**Kick-off: six-axis food handling robot arm, with floor frame and tray clamp**

Our customer rents handling cells to industrial bakeries for seasonal peaks. Units move between sites several times a year, meet new operators each time and run 16 hours a day. We plan 300 a year. The control cabinet is a separate project.

**Work**
- Payload 50 kg including the gripper; reach 2,050 mm to the wrist centre.
- Stations may stand on any side, so the arm must serve every bearing.
- Speeds of at least 150°/s on the three main axes, 220°/s on the next two and 300°/s at the flange. Repeatability ±0.5 mm.
- The clamp takes stacks of up to eleven trays, 600 × 400 mm, 66 mm high, stacking at 56 mm and weighing 1.1 kg empty. Each short end has a recess 160 wide, 46 high and 6 mm deep.

**Interfaces**
- Tool flange ISO 9409-1-100-6-M8, for renters' own grippers.
- 400 V three-phase, 2.5 kW average; air at 6 bar.
- Concrete floors, up to 15 mm out of level across the feet. The floor frame must fit an 850 mm square.
- At most 800 kg complete, for the depots' trucks.

**Conditions**
- Flour dust, 5 to 40 °C, wiped and vacuumed but not hosed: IP54.
- Loss of power or air must drop neither arm nor stack.
- If control fails at full speed and load, the main axes must still stop mechanically. A fitter must be able to renew what is damaged on site.
- The clamp must come off and go back without being set again.

**Cost:** works cost of €24,000 for arm, frame and clamp.

**Making:** we machine, weld, paint and assemble. Regular suppliers cover sheet metal, forgings, mouldings, foundry work, gears, heat treatment, springs, extrusions and standard drives.

# The design

**1. What 50 kg at full stretch asks of each joint**

With a tray stack in the clamp, I put the load's centre about 300 mm ahead of the flange. The flange is 175 mm from the wrist centre, so the lever at J5 is 0.475 m. Units run two shifts, so I compare holding torques with lasting ratings. Link weights are estimates.

| Axis | Worst need, N m | Drive, lasting | Reducer | Motor × ratio |
|---|---|---|---|---|
| J1 | 3,480 for 0.5 s (570 kg m² to 175°/s) | 2,790; peak 5,000 | 3,136 | 30 × 111 = 3,330 |
| J2 | 50 × 9.81 × 2.375 + 1,700 of links = 2,870 | 3,480 | 3,724 | 30 × 135 = 4,050 |
| J3 | 50 × 9.81 × 1.505 + 300 = 1,040 | 1,370 | 1,568 | 12 × 134 = 1,610 |
| J4, J5 | 50 × 9.81 × 0.475 + 12 = 245 | 290, 280 | 340 | 3.5 × 105 = 367 |
| J6 | 50 × 9.81 × 0.05 = 25 | 190 | 200 | 3.5 × 79 = 277 |

**2. Two links, no balancer**

The reach is 150 mm from J1 to J2, 870 mm of lower arm and √(1,016² + 170²) = 1,030 mm to the wrist centre: 2,050 mm.

A spring balancer would allow a smaller J2 motor. It would also add a moving cylinder and two pivots to clean, seal and pay for. The J2 brake holds 55 × 135 = 7,425 N m against 2,870, so I leave the balancer out.

**3. Wrist motors in the elbow**

Three motors at the wrist would shorten the drive train. At about 5 kg each, they would add 15 × 9.81 × 1.9 = 280 N m at J2 and bulk beside the trays. I put them in the elbow, behind the forearm, where their weight acts only about 90 mm ahead of J3's axis.

- J4 turns the whole forearm. J5 and J6 are driven by a tube and a shaft inside it, through bevel gears. The axes are therefore coupled, and the controller must correct for it.
- The forked head has a reducer in one cheek and a 6910 bearing in the other. That bearing runs on a trunnion pressed into the aluminium wrist housing, H7/t6, 0.036 to 0.085 mm tight. If the housing warms by 50 °C, the fit loses 52 × 11 × 10⁻⁶ × 50 = 0.029 mm. The loosest pair keeps 0.007 mm; whether that grips, or the seat must be tighter, has to be worked out.

**4. Cables through the joints**

Hoses outside the main joints would catch flour and be torn off in transport. J1 and J3 have hollow reducers with their motors beside the axis. Steel pipes keep grease away from the harness.

The J1 gear pair has 0.15 mm of backlash at a 142.5 mm radius. Behind the 37:1 reducer that is 0.06 mm at full reach, so hobbed gears suffice. J2's motor sits on its axis, so the harness goes round it through a cast duct and enters the arm's hub from the far side.

**5. Iron inboard, aluminium outboard**

- **Lower arm:** ductile iron, about 170 × 110 mm with 8 mm walls at mid-length. J2's 7,500 N m peak gives 7.5 × 10⁶ / 1.9 × 10⁵ = 39 MPa. Stiffness decides: aluminium of this section would bend more than twice as far.
- **Turret and base:** ductile iron and cast iron. Their weight doesn't load J2.
- **Elbow, forearm and wrist:** aluminium A356. The forearm's tube sees about 10 MPa from the held load.

**6. A full circle, and stops that are spent**

A fixed J1 stop would lose the width of finger and dog from the circle. A swinging finger is tipped over by the turret's dog and blocks it 3° behind ±180°.

Hydraulic buffers would survive a crash, but they cost more and can leak. I use cheap metal pieces that deform and are renewed:

- **J1:** a 40 mm S355 bar bends at about 56 kN.
- **J2:** a stainless cup, 26 mm outside and 19 inside, folds. 247 mm² × 450 MPa × 35 mm gives 3.9 kJ against an estimated 2.7 kJ from arm and load alone; rotor and gravity take it past 3.9.
- **J3:** an aluminium eye crushes at about 30 kN over 5°.

**7. A clamp that fails shut**

A 40 mm rodless cylinder at 6 bar gives 1,257 mm² × 0.6 MPa = 754 N; I count on 680 N. One jaw moves 50 mm and the other is fixed. Two driven jaws would need a second cylinder or a linkage, and both would use up payload.

Tongues on the lower pads reach 5 mm into the recess under the lowest tray's grip. The valve shuts the jaw without current, and a non-return fitting traps the air. Cylinder and jaws come off the back plate as one doweled unit, by six screws.

**8. A frame anchored through its levellers**

Four feet carry hollow M36 levelling screws, with an M16 anchor through each. Anchors beside the levellers would bend the feet. Each foot can rise 10 mm and fall 20 mm. J2's peak torque pulls less than 10 kN on an anchor, and its crash stop about 27 kN, against 30 kN allowed. If the cup's steel hardens by an eighth as it folds, that is exceeded, so its peak force must be measured before release.

**Making at 300 a year**

- **Sand castings** for base, turret, arm, elbow, gear case, forearm, wrist and duct. Die-casting tools for such large cored shapes wouldn't pay back. The castings need draft, 3 mm of stock and openings that carry the cores.
- **Thermoformed PC-ABS** for the two motor covers. The facets need draft and rounded edges, and one-sided moulds suit the volume.
- **Laser-cut sheet and plate** for lids, brackets, frame plates and jaw ribs; bends only where a second plane is needed.
- **Turned, hobbed and case-hardened 16MnCr5** for gears, with ground bores and seats.
- **Turned parts** for pipes, shafts, collar and tool flange.
- **Stainless 304**, cut, bent and welded, for the jaws; **milled acetal** for what touches the trays.
- **Die-cut foam** under the lids. Shoulder screws or spacer rings stop its squeeze at 2 mm, however hard a fitter tightens them.

**Bought:** cycloidal reducers with main bearings, servo motors with brakes and absolute encoders, mitre gears, bearings, seals, cylinder, valve, sensors, connectors and anchors.

**Cables and hoses:** loose fine-stranded cores and 3 mm screened pairs, because J1 twists the harness by about 570° a metre. Clips hold it on both sides of J1, J2 and J3. Outside the forearm, one conduit has a 1,740 mm length for J4 and J5 and a 1,370 mm loop for J6.

**Assembly**

1. Build the motors with their pinions, the reducers, the gear case and the wrist on benches.
2. Pin the finger to the base; lower the turret with its reducer onto it.
3. Fit both large motors, the J2 reducer and buffers, then the lower arm and its J3 buffer.
4. Hang the elbow; add the gear case and then the J6, J5 and J4 motors.
5. Fit the collar, then enter the forearm's shafts in sight.
6. Fit the duct, lay and clamp the harness, and close the lids.
7. On site: bolt the arm to its frame, level and anchor it, fit the clamp, and lay the conduit last.

**Service:** paired 5 mm holes take a zeroing gauge at every axis. Encoder batteries change from outside the rear panel.

**Check against the brief**

- **Reach:** met, 2,050 mm. **Payload:** met in torque; the tilting load on the reducers' bearings, about 740 N m at J4 when held level, is to be tested. Clamp and eleven empty trays weigh an estimated 40 kg or slightly more, which leaves less than 10 kg for dough. Full trays must travel in lower stacks, which the customer has yet to agree to. **Trays:** met in size, 5 mm tongues in the 6 mm recess; grip at full speed is to be tested.
- **Every bearing:** met, ±180°.
- **Speed:** met by gearing at 175, 250 and 355°/s against 150, 220 and 300; the motors stay below their 4,000 and 5,000 rpm.
- **Repeatability, 16-hour duty, average power, 5 to 40 °C, IP54:** to be tested.
- **Flange, supply voltage and air:** met, six M8 on a 100 mm circle, 400 V and 6 bar.
- **Frame:** met, 707 × 771 mm over the floor pads, within 850. **Levelling:** met, 30 mm of travel for 15.
- **Mass:** met by estimate, 700 kg of 800; to be weighed.
- **Moves and new operators:** each site needs four new bonded anchors; lifting, clearing the old studs and instructions have to be worked out.
- **Loss of power or air:** the brakes exceed the static loads (J2 7,425 against 2,870 N m, J3 2,680 against 1,040, J4 and J5 525 against 245, J6 395 against 25); how long the trapped air holds is to be tested. As it leaks away in time, the stack isn't held for good once the supply fails: missed. A spring must keep the jaw shut on the stack without air; its force, and a place for it that leaves the jaw its 50 mm, have to be worked out.
- **Crash stops:** J2's cup takes 3.9 kJ. Arm and load bring 2.7 kJ and the spinning rotor about ½ × 0.011 kg m² × (412 rad/s)² = 0.9 kJ. Gravity adds about 0.55 kJ when the arm is stretched out level at the rear stop. That makes 4.2 kJ: missed, unless the brake helps. A motor still driving at its peak adds about 1.5 kJ more. The cup must fold about two and a half times as far at the same force, as gravity and motor push on all the way: 2.5 × 3.9 = 9.8 kJ against 2.7 + 0.9 + 2.5 × (0.55 + 1.5) = 8.7 kJ. A thicker wall would overload the anchors; the longer cup will cost J2 some travel, and whether one so slim folds or tips sideways is to be tested. J1's dog bends about 41° under the 2.7 kJ of arm and load (at 3.8 kN m), 50° with the rotor, and further with a driving motor. It may then slide over the finger: a thicker or longer dog has to be worked out. J3 missed at full stretch: the eye takes 30 kN × 169 mm × 0.087 = 0.44 kJ, while the load alone brings 0.53 kJ. It needs a stronger eye, sized for load, forearm, gravity, rotor and driving motor together; its pins, the arm's head and the elbow's aluminium dog, which presses on it, must be made to bear the higher force. The model below has neither the longer cup nor the stronger eye yet, nor J1's thicker or longer dog, nor the clamp's spring, and can't be released until it has all four.
- **Renewing the stops on site:** to be tested, above all driving out J1's pressed dog.
- **Clamp refitting:** met, by two dowels 354 mm apart with 0.02 mm of play.
- **Cost:** not costed; parts and hours must be added up against the €24,000. Sand castings, formed covers, spent stops and the missing balancer serve it.
- **Open limits:** this clamp restricts J5 to ±100°, and the conduit bends tightly near the ends of J4 and J6, so the work cycle must stay inside them. The customer must be asked whether the stations allow it; if not, clamp and conduit must change.

design.py (build123d, millimetres) builds the pieces and their assembly, and ends with product, the parts list, where each made piece names the folder of its shop programs. Its other words: bodies: what moves as one, the first standing still; joins: how the copies of a body hold; joints: a tree, each at 0 in the pose drawn; stops: copies that meet at the end of a range; couples: gears, screws, belts and cables; followers: pushed along until they touch; order: each copy with the way it comes from, and how far; show: about six seconds of the product at work; stands: false if it is held, hung or bolted down; mounted: what a wall, door or bench holds; yearly: how many are made in a year; spec: the ratings, loads, sizes and flows of such a product; drives: what moves each axis; tools: tool points with their payload; harnesses: wires and cables with their ends, holds and runs, cut to length. Part 1 of 6:

FILE: design.py
"""Six-axis food handling robot, 50 kg payload and 2,050 mm reach, with its floor frame and tray clamp."""

import math
from functools import cache
from typing import NamedTuple

from build123d import *


X, Y, Z = Vector(1, 0, 0), Vector(0, 1, 0), Vector(0, 0, 1)
LEAD_IN, SEAL_LEAD_IN = 0.5, 0.9


class Flat(NamedTuple):
    """A milled face that looks along way. A sunk one lies between walls and has an opening in its middle."""
    way: Vector
    at: tuple
    size: tuple
    over: float = 5
    turn: float = 0
    sunk: bool = False


class Seat(NamedTuple):
    """A round recess with its floor at 'at'. opening: the hole that is there before; spigot: what stays in its middle, round or squared."""
    way: Vector
    at: tuple
    d: float
    depth: float
    opening: float = 0
    fit: bool = False
    spigot: float = 0
    lead_in: float = LEAD_IN
    squared: bool = False


class Groove(NamedTuple):
    """A ring groove between two diameters, with its floor at 'at': in a face, or undercut in the wall of a bore."""
    way: Vector
    at: tuple
    inner: float
    outer: float
    depth: float
    undercut: bool = False


class Holes(NamedTuple):
    """Holes that start at points: drilled, tapped, reamed, reamed to the bottom for a gauge, or sunk with a flat bottom."""
    way: Vector
    points: list
    kind: str
    d: float
    depth: float


class Round(NamedTuple):
    """A turned shape along z from start: (diameter, to) for each step, outside and inside."""
    start: float
    outside: list
    inside: list = []
    edge: float = 0.5


class Gear(NamedTuple):
    blank: Round
    module: float
    teeth: int
    face: tuple
    keyed: bool = True


class Motor(NamedTuple):
    flange: float
    corners: float
    body: float
    cap: tuple
    pilot: float
    circle: float
    screw: int
    ear: float
    shaft: tuple
    ring: tuple


class Reducer(NamedTuple):
    case: Round
    carrier: Round
    input: Round
    ratio: int
    ring: tuple


def spots(way, level, pairs):
    """Points on a plane square to an axis; pairs are the other two coordinates, in the order x, y, z."""
    return [Vector((level, u, v) if way.X else (u, level, v) if way.Y else (u, v, level)) for u, v, *_ in pairs]


def polar(radius, angle, centre=(0, 0)):
    return centre[0] + radius * math.cos(math.radians(angle)), centre[1] + radius * math.sin(math.radians(angle))


def circle(diameter, count, centre=(0, 0), first=None):
    """Evenly spaced places that straddle the u axis, unless the first angle is given."""
    return [polar(diameter / 2, (180 / count if first is None else first) + k * 360 / count, centre) for k in range(count)]


def grid(us, vs):
    return [(u, v) for u in us for v in vs]


def oblong(u0, u1, v0, v1, r=0):
    return [(u0, v0, r), (u1, v0, r), (u1, v1, r), (u0, v1, r)]


def square(side, r=0, centre=(0, 0), turn=0):
    return [(*corner, r) for corner in circle(side * math.sqrt(2), 4, centre, 45 + turn)]


def flipped(corners):
    return [(u, -v, *r) for u, v, *r in reversed(corners)]


def both_sides(half):
    return half + flipped(half)


def shifted(pairs, centre):
    return [(u + centre[0], v + centre[1], *r) for u, v, *r in pairs]


def rotated(corners, angle):
    return [(*polar(v, angle + 90, polar(u, angle)), *r) for u, v, *r in corners]


def left_and_right(half):
    return half + [(-u, *rest) for u, *rest in reversed(half) if u]


def bow(inner, outer, middle, half, back=0):
    """A piece of a ring, half degrees to each side of middle; its ends stand back from the radial planes."""
    corners = []
    for radius, sense in ((outer, 1), (inner, -1)):
        reach = half - math.degrees(math.asin(back / radius))
        corners += [polar(radius, middle - sense * reach), (*polar(radius / math.cos(math.radians(reach)), middle), radius * (0.95 if reach > 15 else 0.5)), polar(radius, middle + sense * reach)]
    return corners


def holes(way, level, pairs, kind, d, depth):
    return Holes(way, spots(way, level, pairs), kind, d, depth)


def port(way, at, wall):
    """A grease port, M6, through a wall."""
    return [Holes(way, [Vector(at)], "tap", 6, 10)] + [Holes(way, [Vector(at)], "drill", 5, wall + 1)] * (wall > 10)


def zero_hole(axis, level, radius, angle, centre=(0, 0)):
    """One of a joint's two reamed holes, which lie side by side and take a two-pin gauge when it stands at zero."""
    (way,), (mouth,) = spots(axis, 0, [polar(1, angle)]), spots(axis, level, [polar(radius + 2, angle, centre)])
    return Holes(way, [mouth], "gauge", ZERO_PIN, ZERO_PIN + 2)


def ring_seat(way, face, bore, cord):
    """The groove for an O-ring in a face round the axis."""
    depth = GROOVE_DEPTH * cord
    return Groove(way, spots(way, face, [(0, 0)])[0] - way * depth, bore - cord / 4, bore + 2.25 * cord, depth)


def clip_seat(way, at, bore):
    return Groove(way, at, bore - 1, *CIRCLIPS[bore][:2], True)


def on_plane(plane, pairs, height=0):
    return [plane.from_local_coords((u, v, height)) for u, v, *_ in pairs]


# ---------------------------------------------------------------- Standards
PITCH = {4: 0.7, 5: 0.8, 6: 1, 8: 1.25, 10: 1.5, 12: 1.75, 14: 2, 16: 2, 20: 2.5, 36: 1.5, 40: 1.5}
CLEAR = {4: 4.5, 5: 5.5, 6: 6.6, 8: 9, 10: 11, 12: 13.5, 14: 15.5, 16: 17.5, 20: 24}  # ISO 273
SPOT = {4: 8, 5: 10, 6: 11, 8: 15, 10: 18, 12: 20, 14: 24, 16: 30, 20: 44}
CAP_HEAD = {4: (7, 3), 5: (8.5, 4), 6: (10, 5), 8: (13, 6), 10: (16, 8), 12: (18, 10), 14: (21, 12), 16: (24, 14)}  # ISO 4762: head, key
FLANGED_HEAD = (13.6, 1.2, 10.5, 3.3)  # ISO 7380-2 M6: the flange and its thickness, the head and its height
KEYS = {12: (4, 4, 1.5), 14: (5, 5, 2), 24: (8, 7, 3), 25: (6, 4, 1.5), 35: (10, 8, 3), 42: (8, 5, 2)}  # DIN 6885 by shaft, the low form on hollow ones: wide, high, proud
KEY_ROOM, DOWEL, DOWEL_DEEP, FLANGE_DOWEL = 0.3, (8, 20), 12, (5, 12)
ZERO_PIN = 5
WASHERS = {16: (17, 30, 3), 20: (21, 37, 3)}  # ISO 7089
STOCK = 3  # machining stock on castings
DRAFT = 1.5
FACE_MILL, DRILL_POINT, JIG_POINT = 63, 140, 118
PLAY = 0.1  # running gap inside bought units
PILOT_PLAY = 0.04
UNIT_PLAY, SEAT_PLAY = 0.02, 0.02  # the h7 pilot of a motor or reducer under its size, and a large H7 seat over it; ISO 286
PRESS, SLIP, SEAL_TRACK = 0.02, 0.02, 0.02
SPIGOT_PLAY = 0.1
K5, N7, P7 = 0.01, 0.01, 0.025  # how tight a bearing sits on its shaft, in its housing, and in warm aluminium with no clip behind it; ISO 286
H7 = 0.01  # the play of an outer ring that slides in with its shaft, so that no force goes through the balls; ISO 286
CIRCLIPS = {40: (42.5, 1.85, 1.75, 3.9), 62: (65, 2.15, 2, 5.5)}  # DIN 472 by bore: the groove's diameter and width, the clip's thickness and breadth
GROOVE_DEPTH = 0.8  # of an O-ring's cord
LID, PANEL_THICK, BRACKET_THICK = 3, 5, 5
FOAM, FOAM_GAP, PACKING, PACKING_GAP = 3, 2, 0.5, 0.4  # gaskets of foam and of rubber, as cut and as squeezed
LID_TOP, LID_HOLE, GASKET_SPACER = FOAM_GAP + LID, 9, (6.4, 10, FOAM_GAP)
LID_SCREW = (8, 12, 3, 9)  # M6; its shoulder seats on the casting and sets the foam's squeeze: shoulder, head, the head's height, the thread's length
COVER_WALL, COVER_FLANGE, COVER_EDGE = LID, 16, 12
CLIP_BOSS = 22
RIM_WIDTH, RIM_DEPTH = 20, 16

# ---------------------------------------------------------------- Axes
FRAME_TOP = 140
J2_AHEAD, J2_HIGH, LOWER_ARM, J4_OFFSET, FOREARM, WRIST = 150, 565, 870, 170, 1016, 175
J2_AT, J4_AT = (J2_AHEAD, J2_HIGH), (0, J4_OFFSET)
POSE = {"J1": -75, "J2": -9, "J3": 57, "J4": -48, "J5": -59, "J6": 30}  # from lower arm upright, forearm level, away from the panel
LIMITS = {"J1": (-180, 180), "J2": (-90, 135), "J3": (-228, 76), "J4": (-360, 360), "J5": (-125, 125), "J6": (-360, 360)}
OVERRUN = 3  # the stops of J1, J2 and J3 stand so many degrees behind the limits

# ---------------------------------------------------------------- Floor frame
FRAME_FRONT, FRAME_REAR, FRAME_HALF, FRAME_THICK = -238, 332, 278, 25
FOOT_PLAN, FOOT_THICK, FOOT_TOP, LEVELLER_AT = oblong(-85, 97, -80, 80, 6), 20, -70, (60, 43)
FRONT_LEG_Y, REAR_LEG_X = 176, 271
POST, POST_AT = (60, 100, 5, 8), -38  # box tube: across, along, wall, corner
POST_HIGH = -FOOT_TOP - FRAME_THICK
GUSSET, GUSSET_THICK = [(-8, 0), (88, 0), (88, 8), (8, 62), (0, 62), (0, POST_HIGH), (-8, POST_HIGH)], 15
FLOOR_PAD, FLOOR_PAD_THICK = 95, 20
ANCHOR_WAY = 20  # the floor is drilled, 18, through leveller and pad
THRUST_WASHER, LOCK_NUT = (ANCHOR_WAY, 56, 10), (36, 58, 12)
LEVELLER, LEVELLER_HEAD = Round(THRUST_WASHER[2], [(36, 72), (44, 105)], [(ANCHOR_WAY, 105)], 1), (50, 14)
ANCHOR_LENGTH, ANCHOR_DEPTH = 300, 140  # M16, grade 8.8, bonded so deep in the concrete, where it bears 30 kN; only what stands above the floor is drawn
EARTH_AT = (298, -269)

# ---------------------------------------------------------------- Bought drives
BIG_MOTOR = Motor(174, 226, 212, (100, 48), 114.3, 200, 12, 18, (35, 44), (124, 3))
ELBOW_MOTOR = Motor(130, 166, 180, (90, 45), 110, 145, 8, 14, (24, 42), (116, 2))
WRIST_MOTOR = Motor(90, 116, 115, (62, 43), 80, 100, 6, 9, (14, 32), (82, 1.5))
MOTOR_PILOT_HIGH, SOCKET_HIGH = 3, 10
SHAFT_ENDS = {35: (12, 28, (13.5, 44, 4)), 24: (8, 19, (9, 28, 3)), 14: (5, 12.5, (5.5, 18, 2))}  # by shaft: centre thread and depth, DIN 332 DR, and the ISO 7094 washer
REDUCERS = {  # each along its axis, in its link's coordinates; ring: bore, cord and face of the case's O-ring
    "J1": Reducer(Round(228, [(416, 274), (360, 279)], [(270, 279)], 1), Round(180, [(280, 238), (310, 264), (280, 272)], [(80, 272)], 1), Round(227, [(130, 240), (142, 256), (130, 286)], [(84, 286)]), 37, (366, 3, 274)),
    "J2": Reducer(Round(17, [(260, 25), (320, 55), (252, 114)], [(200, 114)], 1), Round(22, [(210, 60), (228, 100), (210, 115), (236, 140)], [], 1), Round(-18, [(54, 50), (30, 70), (44, 90), (30, 100)], [(35, 32)]), 135, (266, 3, 25)),
    "J3": Reducer(Round(61, [(236, 68), (292, 112)], [(170, 112)], 1), Round(64, [(180, 78), (200, 102), (180, 113), (230, 125), (200, 134)], [(56, 134)], 1), Round(-85, [(100, 80), (110, 94), (100, 104)], [(59, 104)]), 46, (240, 3, 68)),
    "J4": Reducer(Round(264, [(124, 270), (160, 325)], [(100, 325)]), Round(267, [(108, 285), (120, 310), (108, 330)], [(33, 310), (52, 330)]), Round(234, [(42, 246), (50, 285), (58, 300), (50, 310)], [(33, 310)]), 35, (128, 2, 270)),
    "J5": Reducer(Round(50, [(112, 63), (140, 76), (110, 86)], [(90, 86)]), Round(43, [(56, 46), (94, 58), (102, 76), (94, 88)]), Round(21, [(25, 38), (30, 56), (38, 70), (30, 78), (17, 90.5)]), 35, (113, 1.5, 63)),
    "J6": Reducer(Round(113, [(90, 118), (122, 151)], [(70, 151)]), Round(116, [(78, 126), (88, 142), (78, 155)]), Round(90.5, [(14 - SLIP, 106.5), (17, 122), (24, 132), (17, 137)]), 41, (93, 2, 118)),
}
J5_END_COVER = Round(76, [(140, 80), (116, 93)], [(110, 89), (17 + 2 * PLAY, 91)], 1)
J5_COVER_RING = (113, 1.5, J5_END_COVER.start)
J3_MARK, J3_MARK_SPAN = rotated(oblong(142, 148, -10, 10), 135), (72, 92)
J1_MOTOR_ANGLE, J1_MOTOR_TURN, J2_MOTOR_TURN, J3_MOTOR_ANGLE, J3_MOTOR_TURN = 257, 22, 25, 112, 5
CASE_HOLES = {"J1": [polar(194, a) for a in range(0, 360, 15) if abs(a - J1_MOTOR_ANGLE) > 25], "J2": circle(296, 16), "J3": [p for p in circle(264, 16, first=0) if abs(p[1]) > 1], "J4": circle(145, 12, first=0), "J5": circle(127, 12), "J6": circle(108, 12)}
CARRIER_HOLES = {"J1": circle(220, 16), "J2": [p for p in circle(196, 16) if not (p[1] > 70 and abs(p[0]) > 40)], "J3": circle(156, 12), "J4": circle(86, 8), "J5": circle(76, 8), "J6": circle(46, 8)}
CENTRE_GEAR_HOLES = {"J1": circle(112, 6), "J3": circle(85, 6)}
PIPE_HOLES = {"J1": circle(97, 4), "J3": circle(72, 4)}
J1_PORT, J2_PORT, J3_PORT = (0, 125), polar(75, 315), polar(60, 146)  # grease goes through each carrier, from the port on one side of the discs to that on the other
FLANGE_DOWEL_AT = [(28, 0)]
CASE_CUTS = {
    "J1": [holes(-Z, 228, CASE_HOLES["J1"], "sink", SPOT[10], 11), holes(-Z, 228, CASE_HOLES["J1"], "drill", CLEAR[10], 47)],
    "J2": [holes(Z, 55, CASE_HOLES["J2"], "drill", CLEAR[12], 31)],
    "J3": [holes(Z, 112, CASE_HOLES["J3"], "drill", CLEAR[10], 45)],
    "J4": [holes(Z, 325, CASE_HOLES["J4"], "sink", SPOT[6], 16), holes(Z, 325, CASE_HOLES["J4"], "drill", CLEAR[6], 56)],
    "J5": [holes(Z, 76, CASE_HOLES["J5"], "drill", CLEAR[6], 14)],
    "J6": [holes(Z, 151, CASE_HOLES["J6"], "sink", SPOT[5], 8), holes(Z, 151, CASE_HOLES["J6"], "drill", CLEAR[5], 34)],
}
CARRIER_CUTS = {
    "J1": [holes(-Z, 180, CARRIER_HOLES["J1"], "tap", 12, 23), holes(-Z, 180, PIPE_HOLES["J1"], "tap", 6, 13), holes(-Z, 180, [J1_PORT], "drill", 5, 93)],
    "J2": [holes(Z, 140, flipped(CARRIER_HOLES["J2"]), "tap", 14, 23), holes(Z, 140, flipped([J2_PORT]), "drill", 5, 119)],
    "J3": [holes(Z, 134, CARRIER_HOLES["J3"], "tap", 12, 22), holes(Z, 134, PIPE_HOLES["J3"], "tap", 6, 13), holes(Z, 134, flipped([J3_PORT]), "drill", 5, 71)],
    "J4": [holes(Z, 330, CARRIER_HOLES["J4"], "tap", 8, 19)],
    "J5": [holes(Z, 88, CARRIER_HOLES["J5"], "sink", 14, 9), holes(Z, 88, CARRIER_HOLES["J5"], "drill", CLEAR[8], 43)],
    "J6": [holes(Z, 155, CARRIER_HOLES["J6"], "tap", 8, 17), holes(Z, 155, FLANGE_DOWEL_AT, "ream", FLANGE_DOWEL[0], 7)],
}
INPUT_CUTS = {"J1": [holes(Z, 286, CENTRE_GEAR_HOLES["J1"], "tap", 6, 13)], "J3": [holes(-Z, REDUCERS["J3"].input.start, CENTRE_GEAR_HOLES["J3"], "tap", 6, 13)]}
RING_SIDE = {"J1": -1, "J2": 1, "J3": 1, "J4": 1, "J5": 1, "J6": 1}  # the side of the face that the case's groove lies on
CARRIER_RINGS = {  # axis; bore, cord, face, side and centre
    "J1 pipe O-ring": ("J1", 83, 2, 180, 1, (0, 0)), "J3 pipe O-ring": ("J3", 59, 2, 134, -1, (0, 0)), "J3 port O-ring": ("J3", 8, 2, 134, -1, *flipped([J3_PORT])),
    "J1 port O-ring": ("J1", 8, 2, 180, 1, J1_PORT), "J2 port O-ring": ("J2", 8, 2, 140, -1, *flipped([J2_PORT])),
    "Collar inner O-ring": ("J4", 59, 2, 330, -1, (0, 0)), "Collar outer O-ring": ("J4", 98, 2, 330, -1, (0, 0)), "J5 carrier O-ring": ("J5", 87, 1.5, 46, 1, (0, 0)),
}
BEARINGS = {"6800": (10, 19, 5), "6001": (12, 28, 8), "6203": (17, 40, 12), "6005": (25, 47, 12), "6305": (25, 62, 17), "6807": (35, 47, 7), "6910": (50, 72, 12), "6813": (65, 85, 10), "6818": (90, 115, 13)}
SEALS = {"J1": (80, 100, 10), "J3": (56, 72, 8), "J4": (30, 42, 7), "J5": (50, 62, 7), "Tube": (30, 62, 7)}  # DIN 3760
SHAFT_SEAL, STEADY_BUSH, STEADY_AT = (13.8, 20, 3), (15.1, 18 + 2 * PRESS, 20), 845  # both between the J5 tube and the J6 shaft; the bush's seat is reamed, behind a relief

# ---------------------------------------------------------------- Gears and shafts
PRESSURE_ANGLE, BACKLASH = 20, 0.03  # each gear is thinned by so much of its module
GEARS = {
    "J1 centre gear": Gear(Round(283, [(290, 303), (96, 306), (90 + K5, 319)], [(130, 286), (83, 319)]), 2.5, 114, (283, 303), False),
    "J1 pinion": Gear(Round(8, [(56, 35), (100, 57)], [(35 + SLIP, 45), (46, 57)]), 2.5, 38, (35, 57)),
    "J3 centre gear": Gear(Round(82, [(150, 102), (70, 106), (65 + K5, 116)], [(100, 85), (58, 116)]), 2, 73, (82, 102), False),
    "J3 pinion": Gear(Round(8, [(40, 29), (54, 51)], [(24 + SLIP, 43), (32, 51)]), 2, 25, (29, 51)),
    "J4 wheel": Gear(Round(234, [(102, 246)], [(42 - 2 * PRESS, 246)]), 1.5, 66, (234, 246)),
    "J5 wheel": Gear(Round(205, [(102, 217), (38, 222), (35 + K5, 232.5)], [(25, 232.5)]), 1.5, 66, (205, 217)),
    "J6 wheel": Gear(Round(176, [(25 + K5, 188), (30, 190), (90, 202)], [(12, 202)]), 1.5, 58, (190, 202)),
    "J4 pinion": Gear(Round(8, [(26, 68), (36, 82)], [(14 + SLIP, 33), (20, 82)]), 1.5, 22, (68, 82)),
    "J5 pinion": Gear(Round(8, [(26, 39), (36, 53)], [(14 + SLIP, 33), (20, 53)]), 1.5, 22, (39, 53)),
    "J6 pinion": Gear(Round(8, [(26, 24), (48, 38)], [(14 + SLIP, 33), (20, 38)]), 1.5, 30, (24, 38)),
    "Wrist spur gear": Gear(Round(100, [(26, 114), (79.5, 126)], [(14, 126)]), 1.5, 51, (114, 126)),
}
PINION_JOURNAL = Round(70, [(20 + 2 * PRESS, 82), (24, 84), (13, 86), (10 + K5, 91)])  # carries the J4 pinion's tip
PINION_JOURNAL_CUTS = [holes(Z, PINION_JOURNAL.outside[-1][1], [(0, 0)], "drill", 5, 22)]  # for the key of the pinion's screw
BEVELS = {"J5": (2, 25, 8, 25, 38, 21, 38), "J6": (1.5, 22, 7.5, 14, 26, 14, 30)}  # mitre gears: module, teeth, face, bore, hub; front and back from the apex
BEVEL_SCREWS = {"J5": (5, 33), "J6": (4, 25)}  # the set screw in the hub: thread, and place from the apex
BEVEL_CUTS = {axis: [holes(Y, BEVELS[axis][4] / 2, [(0, z)], "tap", d, 7)] for axis, (d, z) in BEVEL_SCREWS.items()}


def centres(wheel, pinion):
    return GEARS[wheel].module * (GEARS[wheel].teeth + GEARS[pinion].teeth) / 2


J1_MOTOR_AT = polar(centres("J1 centre gear", "J1 pinion"), J1_MOTOR_ANGLE)
J3_MOTOR_AT = polar(centres("J3 centre gear", "J3 pinion"), J3_MOTOR_ANGLE)
# The J4 and J5 motors draw straight out under the elbow's cover. The J6 motor, with the shortest pinion, lies below J5's and follows it
WRIST_MOTOR_ANGLE = {"J4": 45, "J5": 135, "J6": 225}
J6_MOTOR_WAY = [(-14, 0, 0), (0, 7, 10), (-26, 0, 0), (0, -2, 12), (0, -5, 12), (-50, 0, 60), (-200, 0, 0)]  # out of mesh, aside in its wide pocket, out of the gear case, and up
WRIST_MOTOR_AT = {axis: polar(centres("J4 wheel", "J4 pinion"), angle) for axis, angle in WRIST_MOTOR_ANGLE.items()}
CROSS_AT = centres("Wrist spur gear", "Wrist spur gear")
CENTRE_GEAR_CUTS = {f"{axis} centre gear": [holes(Z, top, CENTRE_GEAR_HOLES[axis], "sink", SPOT[6], 7), holes(Z, top - 7, CENTRE_GEAR_HOLES[axis], "drill", CLEAR[6], 11)]
                    for axis in CENTRE_GEAR_HOLES for top in [GEARS[f"{axis} centre gear"].face[1]]}
PIPES = {"J1": Round(174, [(112, 180), (80 - PILOT_PLAY, 336)], [(70, 336)], 1.5), "J3": Round(-128, [(56 - PILOT_PLAY, 134), (86, 140)], [(48, 140)], 1.5)}
PIPE_CUTS = {"J1": [holes(-Z, 174, PIPE_HOLES["J1"], "drill", CLEAR[6], 7)], "J3": [holes(Z, 140, PIPE_HOLES["J3"], "drill", CLEAR[6], 7)]}
SHAFTS = {
    "J5 drive tube": Round(207, [(25 - PILOT_PLAY, 233), (30, 959), (25 + K5, 995)], [(SHAFT_SEAL[1], 211), (17, STEADY_AT), (18, STEADY_AT + STEADY_BUSH[2] + 2), (18.25, 995)], 1),
    "J6 drive shaft": Round(178, [(12 - PILOT_PLAY, 204.5), (14 - SEAL_TRACK, 216), (15, 1030), (14 + K5, 1046), (12 + K5, 1055)]),
    "Cross shaft": Round(14, [(14 + PRESS, 30), (17 + K5, 44), (21, 66), (17 + K5, 79), (16, 99.9), (14 - PILOT_PLAY, 130)]),
}
CLIP_GROOVES = {"Cross shaft": (12, 126.1, 1.35), "J5 wheel": (33.7, 229, 1.6)}  # for DIN 6799 12 and snap ring SW 35: diameter, start and width
E_CLIP, SNAP_RING, WAVE_SPRING = (23, 1.3), (38.3, 1.5), (12.2, 17, 2.5)  # the spring keeps the J6 shaft and the J6 wheel against their bearings' shoulders
KEY_SEATS = {"J5 drive tube": [(25, 224, 14), (25, 986.5, 14)], "J6 drive shaft": [(12, 189, 18), (14, 1038, 14)], "Cross shaft": [(14, 22, 14), (14, 113, 18)]}  # shaft, middle, length
CROSS_BEARINGS, CROSS_CLIP, SIDE_BEARING, SIDE_SEAL, MITRE_WAY = (32, 66), 78, 100, 92.5, 37
# The trunnion is pressed into the wrist housing. It carries the fork's second cheek outside, and holds the cross shaft's bearings inside
TRUNNION_GRIP, TRUNNION_CLOSURE = 0.08, 0.025  # its H7/t6 seat stays tight in the warm aluminium, and closes its bore by so much; ISO 286
TRUNNION = Round(CROSS_BEARINGS[0], [(52 + TRUNNION_GRIP, 88), (50 + K5, 112)], [(40 + H7 + TRUNNION_CLOSURE, CROSS_CLIP + PLAY), (34, 112)], 1)
TUBE_SEAL, TUBE_BEARING, NOSE_BEARING = -60, -57, 31  # from the wrist centre
SHIMS = {"J5": (25, 35, 2), "J6": (12, 16, 1)}  # they set the bevels' backlash

# ---------------------------------------------------------------- Base
BASE_PLAN = both_sides([(-226, -258, 22), (318, -258, 22), (347, -135, 22)])
BASE_DECK, BASE_STEP, BASE_FOOT, BASE_TOP, BASE_REAR = 145, 110, 21, 185, 341
BOLT_POCKETS = [[(-270, -300), (-154, -300), (-154, -190, 36), (-270, -140)], [(112, -300), (232, -300), (232, -190, 36), (146, -190, 36)]]
BASE_STEPS = [[(-200, -300), (-94, -300), (-94, -192, 18), (-200, -192)], [(200, -300), (390, -300), (390, -180), (200, -180)]]
FORK_GROOVE = [(-98, 155), (-40, 122, 30), (40, 122, 30), (98, 155)]
BASE_NECK = [(0, 115), (208, 115), (158, BASE_TOP + STOCK), (0, BASE_TOP + STOCK)]
BASE_ROOMS = [(both_sides([(-211, -138, 14), (-140, -172, 30), (-78, -176, 14), (-78, -243, 14), (106, -243, 14), (132, -172, 30), (318, -162, 14)]), 108),
              (oblong(-205, -95, -132, 132, 14), 131), (oblong(95, 312, -155, 155, 14), 131), *[(plan, 70) for corner in [oblong(248, 306, 176, 243, 12)] for plan in (corner, flipped(corner))]]
BASE_WELL = [(0, 100), (150, 100), (134, 152, 8), (62, 152), (62, 200), (0, 200)]
BASE_UNDER = 154
PANEL_WINDOW, PANEL_PLAN = oblong(-114, 114, 24, 118, 10), oblong(-132, 132, 6, 136, 5)
PANEL_SCREWS = grid((-123, -25, 123), (14, 128))
BASE_BOLTS, EYE_HOLES = grid((-194, 194), (-230, 230)), grid((-124, 264), (-226, 226))
FRAME_CUTS = [holes(Z, FRAME_THICK, BASE_BOLTS, "tap", 20, FRAME_THICK + 5), holes(Z, FRAME_THICK, [EARTH_AT], "tap", 6, 14)]
BASE_CLIPS, BASE_CLIP_FACE = [(160, 108), (160, 30)], 62  # a hand with a key reaches them through the panel's window
GUARD_X, GUARD_HALF, GUARD_FOOT, GUARD_HIGH, GUARD_WIDE, GUARD_FACE = 316, 58, 88, 62, 30, 143
GUARD_SCREWS, GUARD_HOLE = [(GUARD_X, -76), (GUARD_X, 76)], 7.5
SIDE_MOUNTS, SIDE_MOUNT_FACE, SIDE_PAD, SIDE_PAD_TOP = grid((282,), (30, 82)), -256, oblong(263, 301, -259.8, -240, 4), 102
DECK_PAD, DECK_PAD_TOP = [(-211, -149, 5), (-154, -149, 5), (-149, -130, 5), (-190, -97, 5), (-211, -97, 5)], 149
SWING_X, SWING_PIVOT, SWING_TILT, SWING_THICK, SWING_PIN, SWING_BORE = 245, 176, 42, 25, (20, 70), 20.25
SWING_HEEL = rotated([(28, DECK_PAD_TOP - SWING_PIVOT), (46, DECK_PAD_TOP - SWING_PIVOT, 2)], SWING_TILT)
SWING_STOP = left_and_right([(0, -31.5, 22), *SWING_HEEL, (42, 22, 4), (14, 28, 8), (14, 94, 13.5)])
SWING_PAD, SWING_EARS, SWING_EAR_TOP = oblong(207, 283, -70, 70, 8), [oblong(209, 231.5, -42, 42, 7), oblong(258.5, 281, -42, 42, 7)], 212
SWING_BED, SWING_BED_UNDER = oblong(180, 330, -88, 88, 8), 121
PIN_SCREW, PIN_SCREW_AT, PIN_SCREW_TOP = 12, [(270, 0)], 202  # it locks the pin in the outer ear
SWING_CUTS = [holes(Z, SWING_THICK, [(0, 0)], "drill", SWING_BORE, SWING_THICK + 1)]
DRAIN_FACE, DRAIN_HIGH, DRAIN_BOSS_TOP = 188, 165, 179  # J1's lower grease port
DRAIN_BOSS = oblong(-17, 17, 150, DRAIN_FACE + STOCK, 6)
BASE_DRAIN = [holes(Y, DRAIN_FACE + 4, [(0, DRAIN_HIGH)], "sink", SPOT[12], 4), holes(Y, DRAIN_FACE, [(0, DRAIN_HIGH)], "tap", 12, 19), holes(Y, DRAIN_FACE, [(0, DRAIN_HIGH)], "drill", 10, DRAIN_FACE - J1_PORT[1] + 4)]
BASE_CUTS = [
    Flat(-Z, (61, -1, 0), (640, 600)),
    holes(-Z, BASE_UNDER - 6, CARRIER_HOLES["J1"], "sink", SPOT[12], 6),
    holes(-Z, BASE_CLIP_FACE - 4, BASE_CLIPS, "sink", 30, 4), holes(-Z, BASE_CLIP_FACE, BASE_CLIPS, "tap", 6, 12),
    Seat(Z, (0, 0, BASE_TOP), 330, STOCK + 1, 120), Seat(Z, (0, 0, REDUCERS["J1"].carrier.start), 280 + SEAT_PLAY, 5, 120, True),
    holes(Z, REDUCERS["J1"].carrier.start, CARRIER_HOLES["J1"], "drill", CLEAR[12], 30), holes(Z, REDUCERS["J1"].carrier.start, [J1_PORT], "drill", 5, 14),
    holes(Z, BASE_FOOT + 6, BASE_BOLTS, "sink", SPOT[20], 6), holes(-Z, 0, BASE_BOLTS, "drill", CLEAR[20], BASE_FOOT + 4),
    holes(Z, BASE_STEP + 4, EYE_HOLES, "sink", SPOT[16], 4), holes(Z, BASE_STEP, EYE_HOLES, "tap", 16, 26),
    Flat(Z, (GUARD_X + 15, 0, GUARD_FACE), (70, 500)), holes(Z, GUARD_FACE, GUARD_SCREWS, "tap", 6, 15),
    Flat(X, (BASE_REAR, 0, 72), (400, 220), 8), holes(X, BASE_REAR, PANEL_SCREWS, "tap", 6, 12),
    holes(-Y, SIDE_MOUNT_FACE - 6, SIDE_MOUNTS, "sink", 16, 6), holes(-Y, SIDE_MOUNT_FACE, SIDE_MOUNTS, "tap", 6, 17),
    holes(X, SWING_EARS[1][1][0], [(0, SWING_PIVOT)], "ream", SWING_PIN[0], SWING_PIN[1] + 4),
    holes(Z, SWING_EAR_TOP, PIN_SCREW_AT, "drill", CLEAR[6], SWING_EAR_TOP - PIN_SCREW_TOP), holes(Z, PIN_SCREW_TOP, PIN_SCREW_AT, "tap", 6, 19),
]
SOCKETS = {"Panel socket": ((-76, 96), 65, 83), "Power socket": ((-54, 46), 112, 130)}  # heavy-duty sizes 10B and 24B: place, length of the cut-out, pitch of the screws
SOCKET_CUT, SOCKET_FLANGE = 35, 43
SOCKET_SCREWS = {name: grid((-pitch / 2, pitch / 2), (-16, 16)) for name, (_, _, pitch) in SOCKETS.items()}
BATTERY_AT, BATTERY_BOX, BATTERY_DEEP, BATTERY_FLANGE, BATTERY_SCREWS = (72, 71), 76, 66, 96, [(0, -44), (0, 44)]
D_CELL, CELL_PITCH = (33, 61), 35  # IEC LR20
AIR_INLET_AT, BULKHEAD, FITTING_FLANGE, SOCKET_DEEP = (-8, 82), 14, 4, 24
BULKHEAD_FITTING = Round(-18, [(12, -14), (BULKHEAD, 0), (19, 5), (12, 16)], [(4, 16)])  # M14 x 1
FUSE_AT, FUSE_THREAD, PANEL_EARTH_AT, FITTING_PLAY = (12, 104), 12, (-13, 108), 0.5
FUSE_HOLDER = Round(-30, [(10.5, -13), (FUSE_THREAD, 0), (16, 10)])
PANEL_TAPS = [p for name, (at, _, _) in SOCKETS.items() for p in shifted(SOCKET_SCREWS[name], at)] + shifted(BATTERY_SCREWS, BATTERY_AT)
BATTERY_BOX_CUTS = [holes(Z, FITTING_FLANGE, [(0, 0)], "tap", 4, 10)]

# ---------------------------------------------------------------- Turret
TURRET_UNDER, SKIRT_TOP = 274, 290
TABLE = [(0, TURRET_UNDER - STOCK), (221, TURRET_UNDER - STOCK), (220, SKIRT_TOP, 4), (180, SKIRT_TOP, 8), (156, 319, 14), (0, 319)]
GREASE_PAD, GREASE_PAD_TOP, J1_GREASE = [(-100, 85, 8), (-160, 40, 25), (-166, -62, 12), (-100, -62, 8)], 334, (-138, 12)
CHANNEL, CHANNEL_ROOM, CHANNEL_TOP, CHANNEL_END = (-111, 29), oblong(-89, 7, 332, 380, 8), 392, 258
CHANNEL_UNDER, PIPE_BOSS = 316, 124
CHANNEL_LID, CHANNEL_WINDOW, CHANNEL_SCREWS = oblong(-96, 14, 89, 221, 6), oblong(-78, -4, 107, 203, 12), grid((-87, 5), (98, 212))
RISER, RISER_TOP, RISER_FACE, RISER_ROOM = oblong(-113, -12, -50, 64, 8), 548, 56, oblong(-97, -28, -70, 44, 8)
RISER_LID, RISER_WINDOW, RISER_SCREWS = oblong(-106, -19, 410, 538, 5), oblong(-88, -37, 428, 520, 10), grid((-98, -27), (419, 529))
VENT_AT, VENT_FACE, VENT_PAD = (-52, 22), 556, oblong(-88, -20, -40, 54, 24)
VENT = Round(-12, [(20, 0), (40, 8), (58, 42)], [(12, 20)], 1)
J2_WALL, J2_FACE, J2_MOTOR_FACE, J2_BOSS = [(10, 300), (170, 300), (292, 490), (150, 600), (-20, 500)], 25, -28, 326
J2_POCKET = [(62, 335, 12), (175, 335, 20), (272, 492, 20), (280, 590, 20), (220, 660, 20), (110, 660, 20), (10, 590, 20), (10, 470, 20), (62, 420, 20)]
TURRET_RIM = Plane((0, -128, 553), X, (0, *polar(1, 140)))
TUB = [(-115, -10, 586), (-214, -109, 390), (-214, -109, 541), (-162, -57, 316), (-115, -10, 316), (-162, -290, 316), (-214, -238, 390), (-214, -238, 541), (-140, -312, 316), (-140, -312, 541),
       (230, -10, 316), (230, -312, 316), (308, -10, 400), (308, -312, 400), (302, -10, 630), (302, -312, 630), (235, -10, 696), (235, -312, 696), (127, -10, 696), (127, -312, 696)]
TUB_WALL, TUB_EDGE = 10, 14
TURRET_COVER_WALLS = [(-0.69, -0.72, -0.03), (0, -1, 0), (0.72, -0.2, -0.1), (1, -0.08, 0.05), (0.7, 0.1, 0.8), (0, 0.1, 1), (-0.5, 0.36, 0.79), (-1, -0.03, 0.04)]  # the way that the facet on each side of the rim looks
TURRET_COVER_BEVELS = [Plane((10, -250, 708), z_dir=(0, -4, 3)), Plane((-190, -253, 586), z_dir=(-0.31, -0.81, 0.5)), Plane((216, -232, 705), z_dir=(0.48, -0.65, 0.59))]
TURRET_RIM_SCREWS = [(-206, -150), (-206, -45), (-120, 30), (-15, 91), (85, 150), (180, 176), (294, 80), (299, -170), (215, -278), (45, -278), (-125, -278)]
J1_MOTOR_FACE, PINION_POCKET, PINION_FLOOR, GEAR_ROOF = 340, 108, 279, 306  # the pocket is milled through into the reducer's seat
J1_MOTOR_HOLES = circle(BIG_MOTOR.circle, 4, J1_MOTOR_AT, 45 + J1_MOTOR_TURN)
J1_MOTOR_PAD, J1_MOTOR_THREADS = polar(3, J1_MOTOR_TURN - 90, J1_MOTOR_AT), [holes(Z, J1_MOTOR_FACE, J1_MOTOR_HOLES, "tap", 12, 20)]
CHANNEL_CLIP, CHANNEL_CLIP_FACE, TUB_CLIP = (-20, 178), 339, (80, 378)
DUCT_SCREWS = grid((-100, 18), (334, 378))
J2_GREASE = (198, 462)
DOG_EAR, DOG_EAR_TOP, DOG_MOUTH, DOG_ROOT, DOG_BAR = both_sides([(168, -24), (215, -38, 40), (283, -38, 14)]), 395, 314, 380, 40
STOP_DOG = Round(228, [(36, TURRET_UNDER), (DOG_BAR + 3 * PRESS, DOG_ROOT)], [], 2.5)
# At each end of J2, a rib on the lower arm folds up a tubular buffer against a post on the turret; the buffer is then renewed
BUFFER_WIDE, BUFFER_BORE, BUFFER_HIGH, BUFFER_SEAT, BUFFER_RADIUS, ARM_RIB_END = 26, 19, 60, 5, 180, 68
BUFFER, BUFFER_Y = Round(0, [(BUFFER_WIDE, BUFFER_HIGH)]), ARM_RIB_END + BUFFER_WIDE / 2
ARM_RIB = (BUFFER_RADIUS - BUFFER_WIDE / 2, BUFFER_RADIUS + BUFFER_WIDE / 2, 90, 35)
BUFFER_ANGLES = [ARM_RIB[2] + ARM_RIB[3] - LIMITS["J2"][0] + OVERRUN, 360 + ARM_RIB[2] - ARM_RIB[3] - LIMITS["J2"][1] - OVERRUN]
POST_ANGLE, BUFFER_SPREAD = sum(BUFFER_ANGLES) / 2, (BUFFER_ANGLES[1] - BUFFER_ANGLES[0]) / 2
POST_CORNERS = ((158, BUFFER_HIGH), (ARM_RIB[1], BUFFER_HIGH), (ARM_RIB[1], 95))  # out from J2, and back from a buffer's tip
BUFFER_POST = shifted(rotated(both_sides([polar(back, 90 - BUFFER_SPREAD, polar(out, -BUFFER_SPREAD)) for out, back in POST_CORNERS]), POST_ANGLE), J2_AT)
TURRET_RIB, TURRET_RIB_TOP = shifted(bow(172, 199, POST_ANGLE, BUFFER_SPREAD, 18), J2_AT), 62  # it braces the post
BUFFER_THREADS = [Holes(*spots(Y, 0, [polar(1, angle + side)]), spots(Y, BUFFER_Y, [polar(-BUFFER_HIGH, angle + side, polar(BUFFER_RADIUS, angle, J2_AT))]), "tap", 6, 14) for angle, side in zip(BUFFER_ANGLES, (-90, 90))]
BUFFER_CUTS = [holes(Z, BUFFER_HIGH, [(0, 0)], "sink", BUFFER_BORE, BUFFER_HIGH - BUFFER_SEAT), holes(Z, BUFFER_SEAT, [(0, 0)], "drill", CLEAR[6], BUFFER_SEAT + 1)]
J2_BOSS_BACK, J2_DATUM = -3, 70  # the datum is bored with the reducer's seat, and the motor's seat is set out from it
PINION_POCKET_CUTS = [Seat(Z, (*J1_MOTOR_AT, PINION_FLOOR), PINION_POCKET, J1_MOTOR_FACE - 4 - PINION_FLOOR, PINION_POCKET - 2 * STOCK, lead_in=0)]
TURRET_CUTS = [
    Flat(-Z, (20, -15, TURRET_UNDER), (580, 496)), Seat(-Z, (0, 0, 280), 360 + SEAT_PLAY, 6, 290, True), Seat(-Z, (0, 0, GEAR_ROOF), 296, 26, 76),
    holes(-Z, DOG_MOUTH - STOCK, [(SWING_X, 0)], "sink", DOG_BAR + 4, STOCK), Seat(-Z, (SWING_X, 0, DOG_ROOT), DOG_BAR, DOG_ROOT - DOG_MOUTH, 0, True),
    holes(-Z, DOG_ROOT, [(SWING_X, 0)], "drill", 10, DOG_EAR_TOP - DOG_ROOT + 1),  # it lets the air out
    Seat(-Z, (0, 0, 319), 115 - N7, 13, 76, True), Seat(-Z, (0, 0, 321), 106, 2, 76), Seat(-Z, (0, 0, 331), 100, 10, 76, True), Seat(-Z, (0, 0, 338), 84, 7, 76),
    holes(-Z, TURRET_UNDER, CASE_HOLES["J1"], "tap", 10, 19), Seat(Z, (*J1_MOTOR_AT, J1_MOTOR_FACE - 4), BIG_MOTOR.pilot + SEAT_PLAY / 2, 4, PINION_POCKET - 2 * STOCK, True, lead_in=0),
    Flat(Z, (*J1_MOTOR_PAD, J1_MOTOR_FACE), (182, 176), turn=J1_MOTOR_TURN, sunk=True),
    Flat(Z, (-53, 214, CHANNEL_TOP), (186, 252)), holes(Z, CHANNEL_TOP, CHANNEL_SCREWS, "tap", 6, 14),
    holes(Z, CHANNEL_CLIP_FACE + 4, [CHANNEL_CLIP], "sink", 30, 4), holes(Z, CHANNEL_CLIP_FACE, [CHANNEL_CLIP], "tap", 6, 12),
    holes(Z, GREASE_PAD_TOP + 4, [J1_GREASE], "sink", 24, 4), holes(Z, GREASE_PAD_TOP, [J1_GREASE], "tap", 12, 19), holes(Z, GREASE_PAD_TOP, [J1_GREASE], "drill", 6, 30),
    holes(Z, VENT_FACE + 4, [VENT_AT], "sink", SPOT[20], 4), holes(Z, VENT_FACE, [VENT_AT], "tap", 20, 26),
    Seat(Y, (J2_AHEAD, J2_FACE, J2_HIGH), J2_BOSS + 2, STOCK + 1, 250), Seat(Y, (J2_AHEAD, 16, J2_HIGH), 260 + SEAT_PLAY, 9, 60, True),
    holes(Y, J2_FACE, shifted(CASE_HOLES["J2"], J2_AT), "tap", 12, 19),
    Seat(Y, (J2_AHEAD, -24, J2_HIGH), J2_DATUM, 40, 62, True, lead_in=0),
    Flat(Y, (-96, RISER_FACE, 490), (188, 170), 9), holes(Y, RISER_FACE, RISER_SCREWS, "tap", 6, 14),
    Flat(Y, (-41, CHANNEL_END, 358), (290, 110)), holes(Y, CHANNEL_END, DUCT_SCREWS, "tap", 8, 18),
    Flat(-Y, (J2_AHEAD, J2_MOTOR_FACE, J2_HIGH), (182, 182), turn=J2_MOTOR_TURN, sunk=True), Seat(-Y, (J2_AHEAD, J2_MOTOR_FACE + 5, J2_HIGH), BIG_MOTOR.pilot + SEAT_PLAY / 2, 5, 60, True),
    holes(-Y, J2_MOTOR_FACE, circle(BIG_MOTOR.circle, 4, J2_AT, 45 + J2_MOTOR_TURN), "tap", 12, 20),
    holes(-Y, J2_MOTOR_FACE - 4, [TUB_CLIP, J2_GREASE], "sink", 30, 4), holes(-Y, J2_MOTOR_FACE, [TUB_CLIP, J2_GREASE], "tap", 6, 12), holes(-Y, J2_MOTOR_FACE, [J2_GREASE], "drill", 5, 46),
]
DUCT_PLAN, DUCT_OUT, DUCT_WALL = [(-114, 318, 16), (32, 316, 30), (185, 445, 60), (241, 730, 58), (-114, 399, 24)], 328, 6
DUCT_BEVEL = Plane((-30, DUCT_OUT, 400), z_dir=(-3, 10, -1))
DUCT_STEP, DUCT_STEP_FACE = [(-160, 330), (20, 400, 14), (85, 465, 14), (10, 560), (-160, 460)], 320
DUCT_TOP = Plane((-114, 286, 396), Y, (polar(1, 133)[0], 0, polar(1, 133)[1]))
DUCT_LID, DUCT_WINDOWS, DUCT_LID_SCREWS = oblong(-22, 18, -292, -26, 16), [oblong(-13, 11, -148, -54, 10), oblong(-13, 11, -266, -172, 10)], [(-2, -42), (-2, -160), (-2, -278)]
DUCT_SEAT, HUB_BORE = 278, 82

# ---------------------------------------------------------------- Lower arm
ARM_PARTING, ARM_WALL = 175, 8
ARM_ROWS = [(0, 141, 76, 202), (120, 124, 92, 207), (270, 97, 120, 245), (480, 85, 135, 245), (640, 87, 137, 245), (745, 114, 135, 217), (LOWER_ARM, 117, 133, 217)]  # along, half width, inner and outer face
ARM_EDGE = 18
ARM_FOOT = [(0, 72), (140, 72, 4), (143, ARM_PARTING), (142, 204, 6), (0, 204)]
ARM_CUP, ARM_SOCKET = [(0, 167), (120, 167, 6), (124, 260), (0, 260)], [(0, 60), (131, 60), (129, 132, 3), (114, 132), (114, 137), (0, 137)]
ARM_CUP_NOTCH = [(175, -160), (168, -118, 10), (215, -78), (215, -160)]
ARM_BOX, ARM_BOX_FACE, HUB, HUB_END = [(-52, 0, 6), (52, 0, 6), (54, 62, 20), (78, 104, 12), (78, 264, 12), (-78, 264, 12), (-78, 104, 12), (-54, 62, 20)], 248, 118, 255
HUB_SPIGOT, HUB_SHOULDER, V_RING_STRETCH = 90, 249, 3  # V-ring VA 90, drawn almost as stretched
ARM_LID = [(-40, 66, 6), (40, 66, 6), (72, 104, 6), (72, 252, 6), (-72, 252, 6), (-72, 104, 6)]
ARM_WINDOW = [(-34, 80, 8), (34, 80, 8), (52, 122, 12), (52, 232, 12), (-52, 232, 12), (-52, 122, 12)]
ARM_LID_SCREWS, J2_SEAT = grid((-63, 63), (112, 242)), 165
HEAD_IN, HEAD_FACE, J3_SEAT = 125.5, 219, 156
ARM_HEAD = [(0, HEAD_IN - STOCK), (118, HEAD_IN - STOCK), (119.5, ARM_PARTING), (118, HEAD_FACE + STOCK), (0, HEAD_FACE + STOCK)]
HEAD_PAD, HEAD_ROOM, HEAD_TONGUE = oblong(-116, 116, 734, LOWER_ARM, 14), 192, oblong(-52, 52, 748, 820, 12)
HEAD_LID = [(-74, 738, 5), (74, 738, 5), (114, 806, 5), (114, LOWER_ARM + 114, 113), (-114, LOWER_ARM + 114, 113), (-114, 806, 5)]
HEAD_WINDOW = [(-52, 748, 12), (52, 748, 12), (96, 830, 60), (96, LOWER_ARM + 96, 95), (-96, LOWER_ARM + 96, 95), (-96, 830, 60)]
HEAD_SCREWS = [polar(105, a, (0, LOWER_ARM)) for a in (26, 70, 110, 154)] + grid((-104, 104), (815,)) + grid((-66, 66), (748,))
HEAD_MOUNTS, HEAD_PORT, PORT = grid((-103, 103), (756,)), *shifted([J3_PORT], (0, LOWER_ARM)), 22
PORT_CAP = Round(-LID - 2, [(PORT + 2, -LID), (PORT, 0), (PORT + 4, 1.5)], [(PORT - 4, 0)])
CUP_MOUNTS = grid((-120, 120), (-56,))
HEAD_LUG, HEAD_LUG_END = (110, 147, 220, 8), 124.5
# At each end of J3, the elbow's dog crushes one eye of a buffer that is pinned to the arm: 30 kN over 5 degrees, before the forearm can reach the shoulder
ELBOW_DOG, ELBOW_DOG_TOP, ELBOW_BUFFER_SEAT, ELBOW_BUFFER_THICK, BUFFER_PAD_BACK = (152, 186, 36, 7), 132, 134.5, 10, 153
ELBOW_BUFFER_ANGLE, ELBOW_BUFFER_RADIUS = ELBOW_DOG[2] + 180 - sum(LIMITS["J3"]) / 2, sum(ELBOW_DOG[:2]) / 2
ELBOW_BUFFER = bow(*ELBOW_DOG[:2], 0, 180 - (LIMITS["J3"][1] - LIMITS["J3"][0]) / 2 - OVERRUN - ELBOW_DOG[3])
BUFFER_EYE, BUFFER_EYE_AT, BUFFER_PIN, BUFFER_PIN_AT, BUFFER_PIN_HOLE, BUFFER_SCREW_SEAT = 20, 12.2, (10, 20), 4.8, 10.2, 3.5
BUFFER_EYES, BUFFER_PINS, BUFFER_SCREW = both_sides([polar(ELBOW_BUFFER_RADIUS, BUFFER_EYE_AT)]), both_sides([polar(ELBOW_BUFFER_RADIUS, BUFFER_PIN_AT)]), [(ELBOW_BUFFER_RADIUS, 0)]
ELBOW_BUFFER_CUTS = [holes(Z, ELBOW_BUFFER_THICK, BUFFER_PINS, "drill", BUFFER_PIN_HOLE, ELBOW_BUFFER_THICK + 1), holes(Z, ELBOW_BUFFER_THICK, BUFFER_SCREW, "sink", SPOT[6], ELBOW_BUFFER_THICK - BUFFER_SCREW_SEAT),
                     holes(Z, BUFFER_SCREW_SEAT, BUFFER_SCREW, "drill", CLEAR[6], BUFFER_SCREW_SEAT + 1)]

BUFFER_PAD, PAD_PINS, PAD_THREAD = (shifted(rotated(places, ELBOW_BUFFER_ANGLE), (0, LOWER_ARM)) for places in (oblong(*ELBOW_DOG[:2], -26, 26, 8), BUFFER_PINS, BUFFER_SCREW))
ARM_CLIPS = [((24, 200), 190), ((27, 766), 174)]  # place and face
ARM_PORT, ARM_HEAD_PORT = port(Y, *spots(Y, J2_SEAT, [J2_PORT]), 25), port(Y, *spots(Y, J3_SEAT, [HEAD_PORT]), 23)  # the grease outlets of J2 and J3
ARM_CUTS = [
    Seat(-Y, (0, 140, 0), 236 + SEAT_PLAY, 9, 0, True), holes(-Y, 140, CARRIER_HOLES["J2"], "drill", CLEAR[14], 29),
    Seat(-Y, (0, HEAD_IN, LOWER_ARM), 256, STOCK + 1, 88),
    Seat(-Y, *spots(Y, ELBOW_BUFFER_SEAT, PAD_THREAD), 68, STOCK + 1), holes(-Y, ELBOW_BUFFER_SEAT, PAD_PINS, "gauge", BUFFER_PIN[0], BUFFER_PIN[1] - ELBOW_BUFFER_THICK + 1), holes(-Y, ELBOW_BUFFER_SEAT, PAD_THREAD, "tap", 6, 11),
    Seat(-Y, (0, 134, LOWER_ARM), 200 + SEAT_PLAY, 134 - HEAD_IN, 88, True), holes(-Y, 134, shifted(CARRIER_HOLES["J3"], (0, LOWER_ARM)), "drill", CLEAR[12], 26),
    Flat(Y, (0, ARM_BOX_FACE, 177), (220, 230)), holes(Y, ARM_BOX_FACE, ARM_LID_SCREWS, "tap", 6, 16), Seat(Y, (0, HUB_END, 0), HUB + 22, STOCK + 1, 74),
    Seat(Y, (0, HUB_SHOULDER, 0), HUB + 22, HUB_END - HUB_SHOULDER, fit=True, spigot=HUB_SPIGOT), holes(Y, J2_SEAT + 5, CARRIER_HOLES["J2"], "sink", SPOT[14], 5),
    holes(Y, J2_SEAT + 5, [J2_PORT], "sink", SPOT[14], 5), *ARM_PORT,
    Flat(Y, (0, HEAD_FACE, 866), (290, 280), 8), holes(Y, HEAD_FACE, HEAD_SCREWS, "tap", 6, 12), holes(Y, HEAD_FACE, HEAD_MOUNTS, "tap", 8, 10), holes(Y, ARM_FOOT[-1][1], CUP_MOUNTS, "tap", 6, 10),
    holes(Y, J3_SEAT + 5, shifted(CARRIER_HOLES["J3"], (0, LOWER_ARM)) + [HEAD_PORT], "sink", SPOT[12], 5), *ARM_HEAD_PORT,
    *[cut for at, face in ARM_CLIPS for cut in (holes(Y, face + 4, [at], "sink", 30, 4), holes(Y, face, [at], "tap", 6, 12))],
]

# ---------------------------------------------------------------- Elbow
J3_FACE, ELBOW_FRONT, ELBOW_END, J3_MOTOR_FACE, ELBOW_WALL = 68, 165, -360, -132, 8
ELBOW_BARREL = [(0, -100), (90, -100), (90, 22, 14), (147, 40, 5), (147, J3_FACE + STOCK), (0, J3_FACE + STOCK)]
J3_BEARING, J3_SEAL, J3_PINION_BOSS, J3_PINION_END, J3_MOTOR_PAD = -116, -125, 74, -72, 19
WELL_OUTSIDE, WELL_OUTSIDE_AT = [(0, J3_MOTOR_FACE + 2), (52, J3_MOTOR_FACE + 2), (87.5, J3_BEARING + 2), (87.5, -15), (91, 5), (91, 40), (0, 40)], (0, -2.5)
GEAR_WELL = [(0, -146), (26, -146), (26, -103), (46, -103), (48, -106), (78, -106, 2), (78.5, -15), (82, 50), (112, 63), (112, 80), (0, 80)]
TUB_END, TUB_END_SPAN = [(-150, -120), (170, -120), (170, 68), (4, 68, 10), (4, 160, 34), (-150, 160)], (-96, -84)
RING_RELIEF = 300
RING_BOSS, RING_BOSS_SPAN = rotated(oblong(135, 160, -14, 14, 5), 246), (42, 64)
ELBOW_RIM = Plane((-128, 0, 156), Y, (polar(1, 124)[0], 0, polar(1, 124)[1]))
WING = [(-128, 122, 156), (-108, 122, 134), (-128, -130, 156), (-116, -130, 116), (-116, 20, 116), (-128, 122, 290), (-128, -130, 290), (85, 122, 290), (110, 122, 134), (40, -130, 56), (40, 20, 56),
        *[(180, y, J4_OFFSET + z) for y, z in both_sides([(-122, -74), (-74, -120), (74, -120), (122, -60)])]]
MOTOR_TUB = [(-85, [(-128, -100, 105), (150, -78, 90), (150, 290, 14), (-130, 290, 14)]), (ELBOW_END - STOCK, [(-122, -62, 70), (122, -48, 60), (122, 290, 14), (-134, 290, 14)])]
ELBOW_RIB_AT = -21
ELBOW_RIB = [(x, ELBOW_RIB_AT + side * half, z) for x, z, half in ((-118, 122, 5), (-91, 0, 5), (-45, 0, 14), (-45, 122, 19)) for side in (1, -1)]
ELBOW_COVER_FOOT = oblong(-286, 120, -232, -4, 14)
ELBOW_COVER_TOP = [(-108, -184, 304), (-108, 42, 304), (-88, 82, 310), (-100, 92, 176), (-88, -184, 310), (20, 88, 300), (20, -200, 300)]
ELBOW_RIM_SCREWS = grid((-272, -150, -25, 88), (-12,)) + grid((-278, 112), (-100, -205)) + grid((-150, 0), (-224,))
END_LID, END_WINDOW = [(-121, -59, 68), (119, -45, 58), (119, 215, 10), (-39, 215, 10), (-129, 154, 8)], [(-111, -36, 55), (102, -29, 32), (102, 194, 12), (-36, 192, 12), (-112, 150, 8)]
END_SCREWS = [(-40, 204), (-121, 149), (-90, -35), (60, -39), (110, 70), (110, 205), (20, 204), (60, 204)]
GEAR_CASE_SCREWS, GEAR_CASE_DOWELS = grid((-108, 108), (-36, 36)) + grid((-36, 36), (-108, 108)), [(-108, 0), (12, 108)]
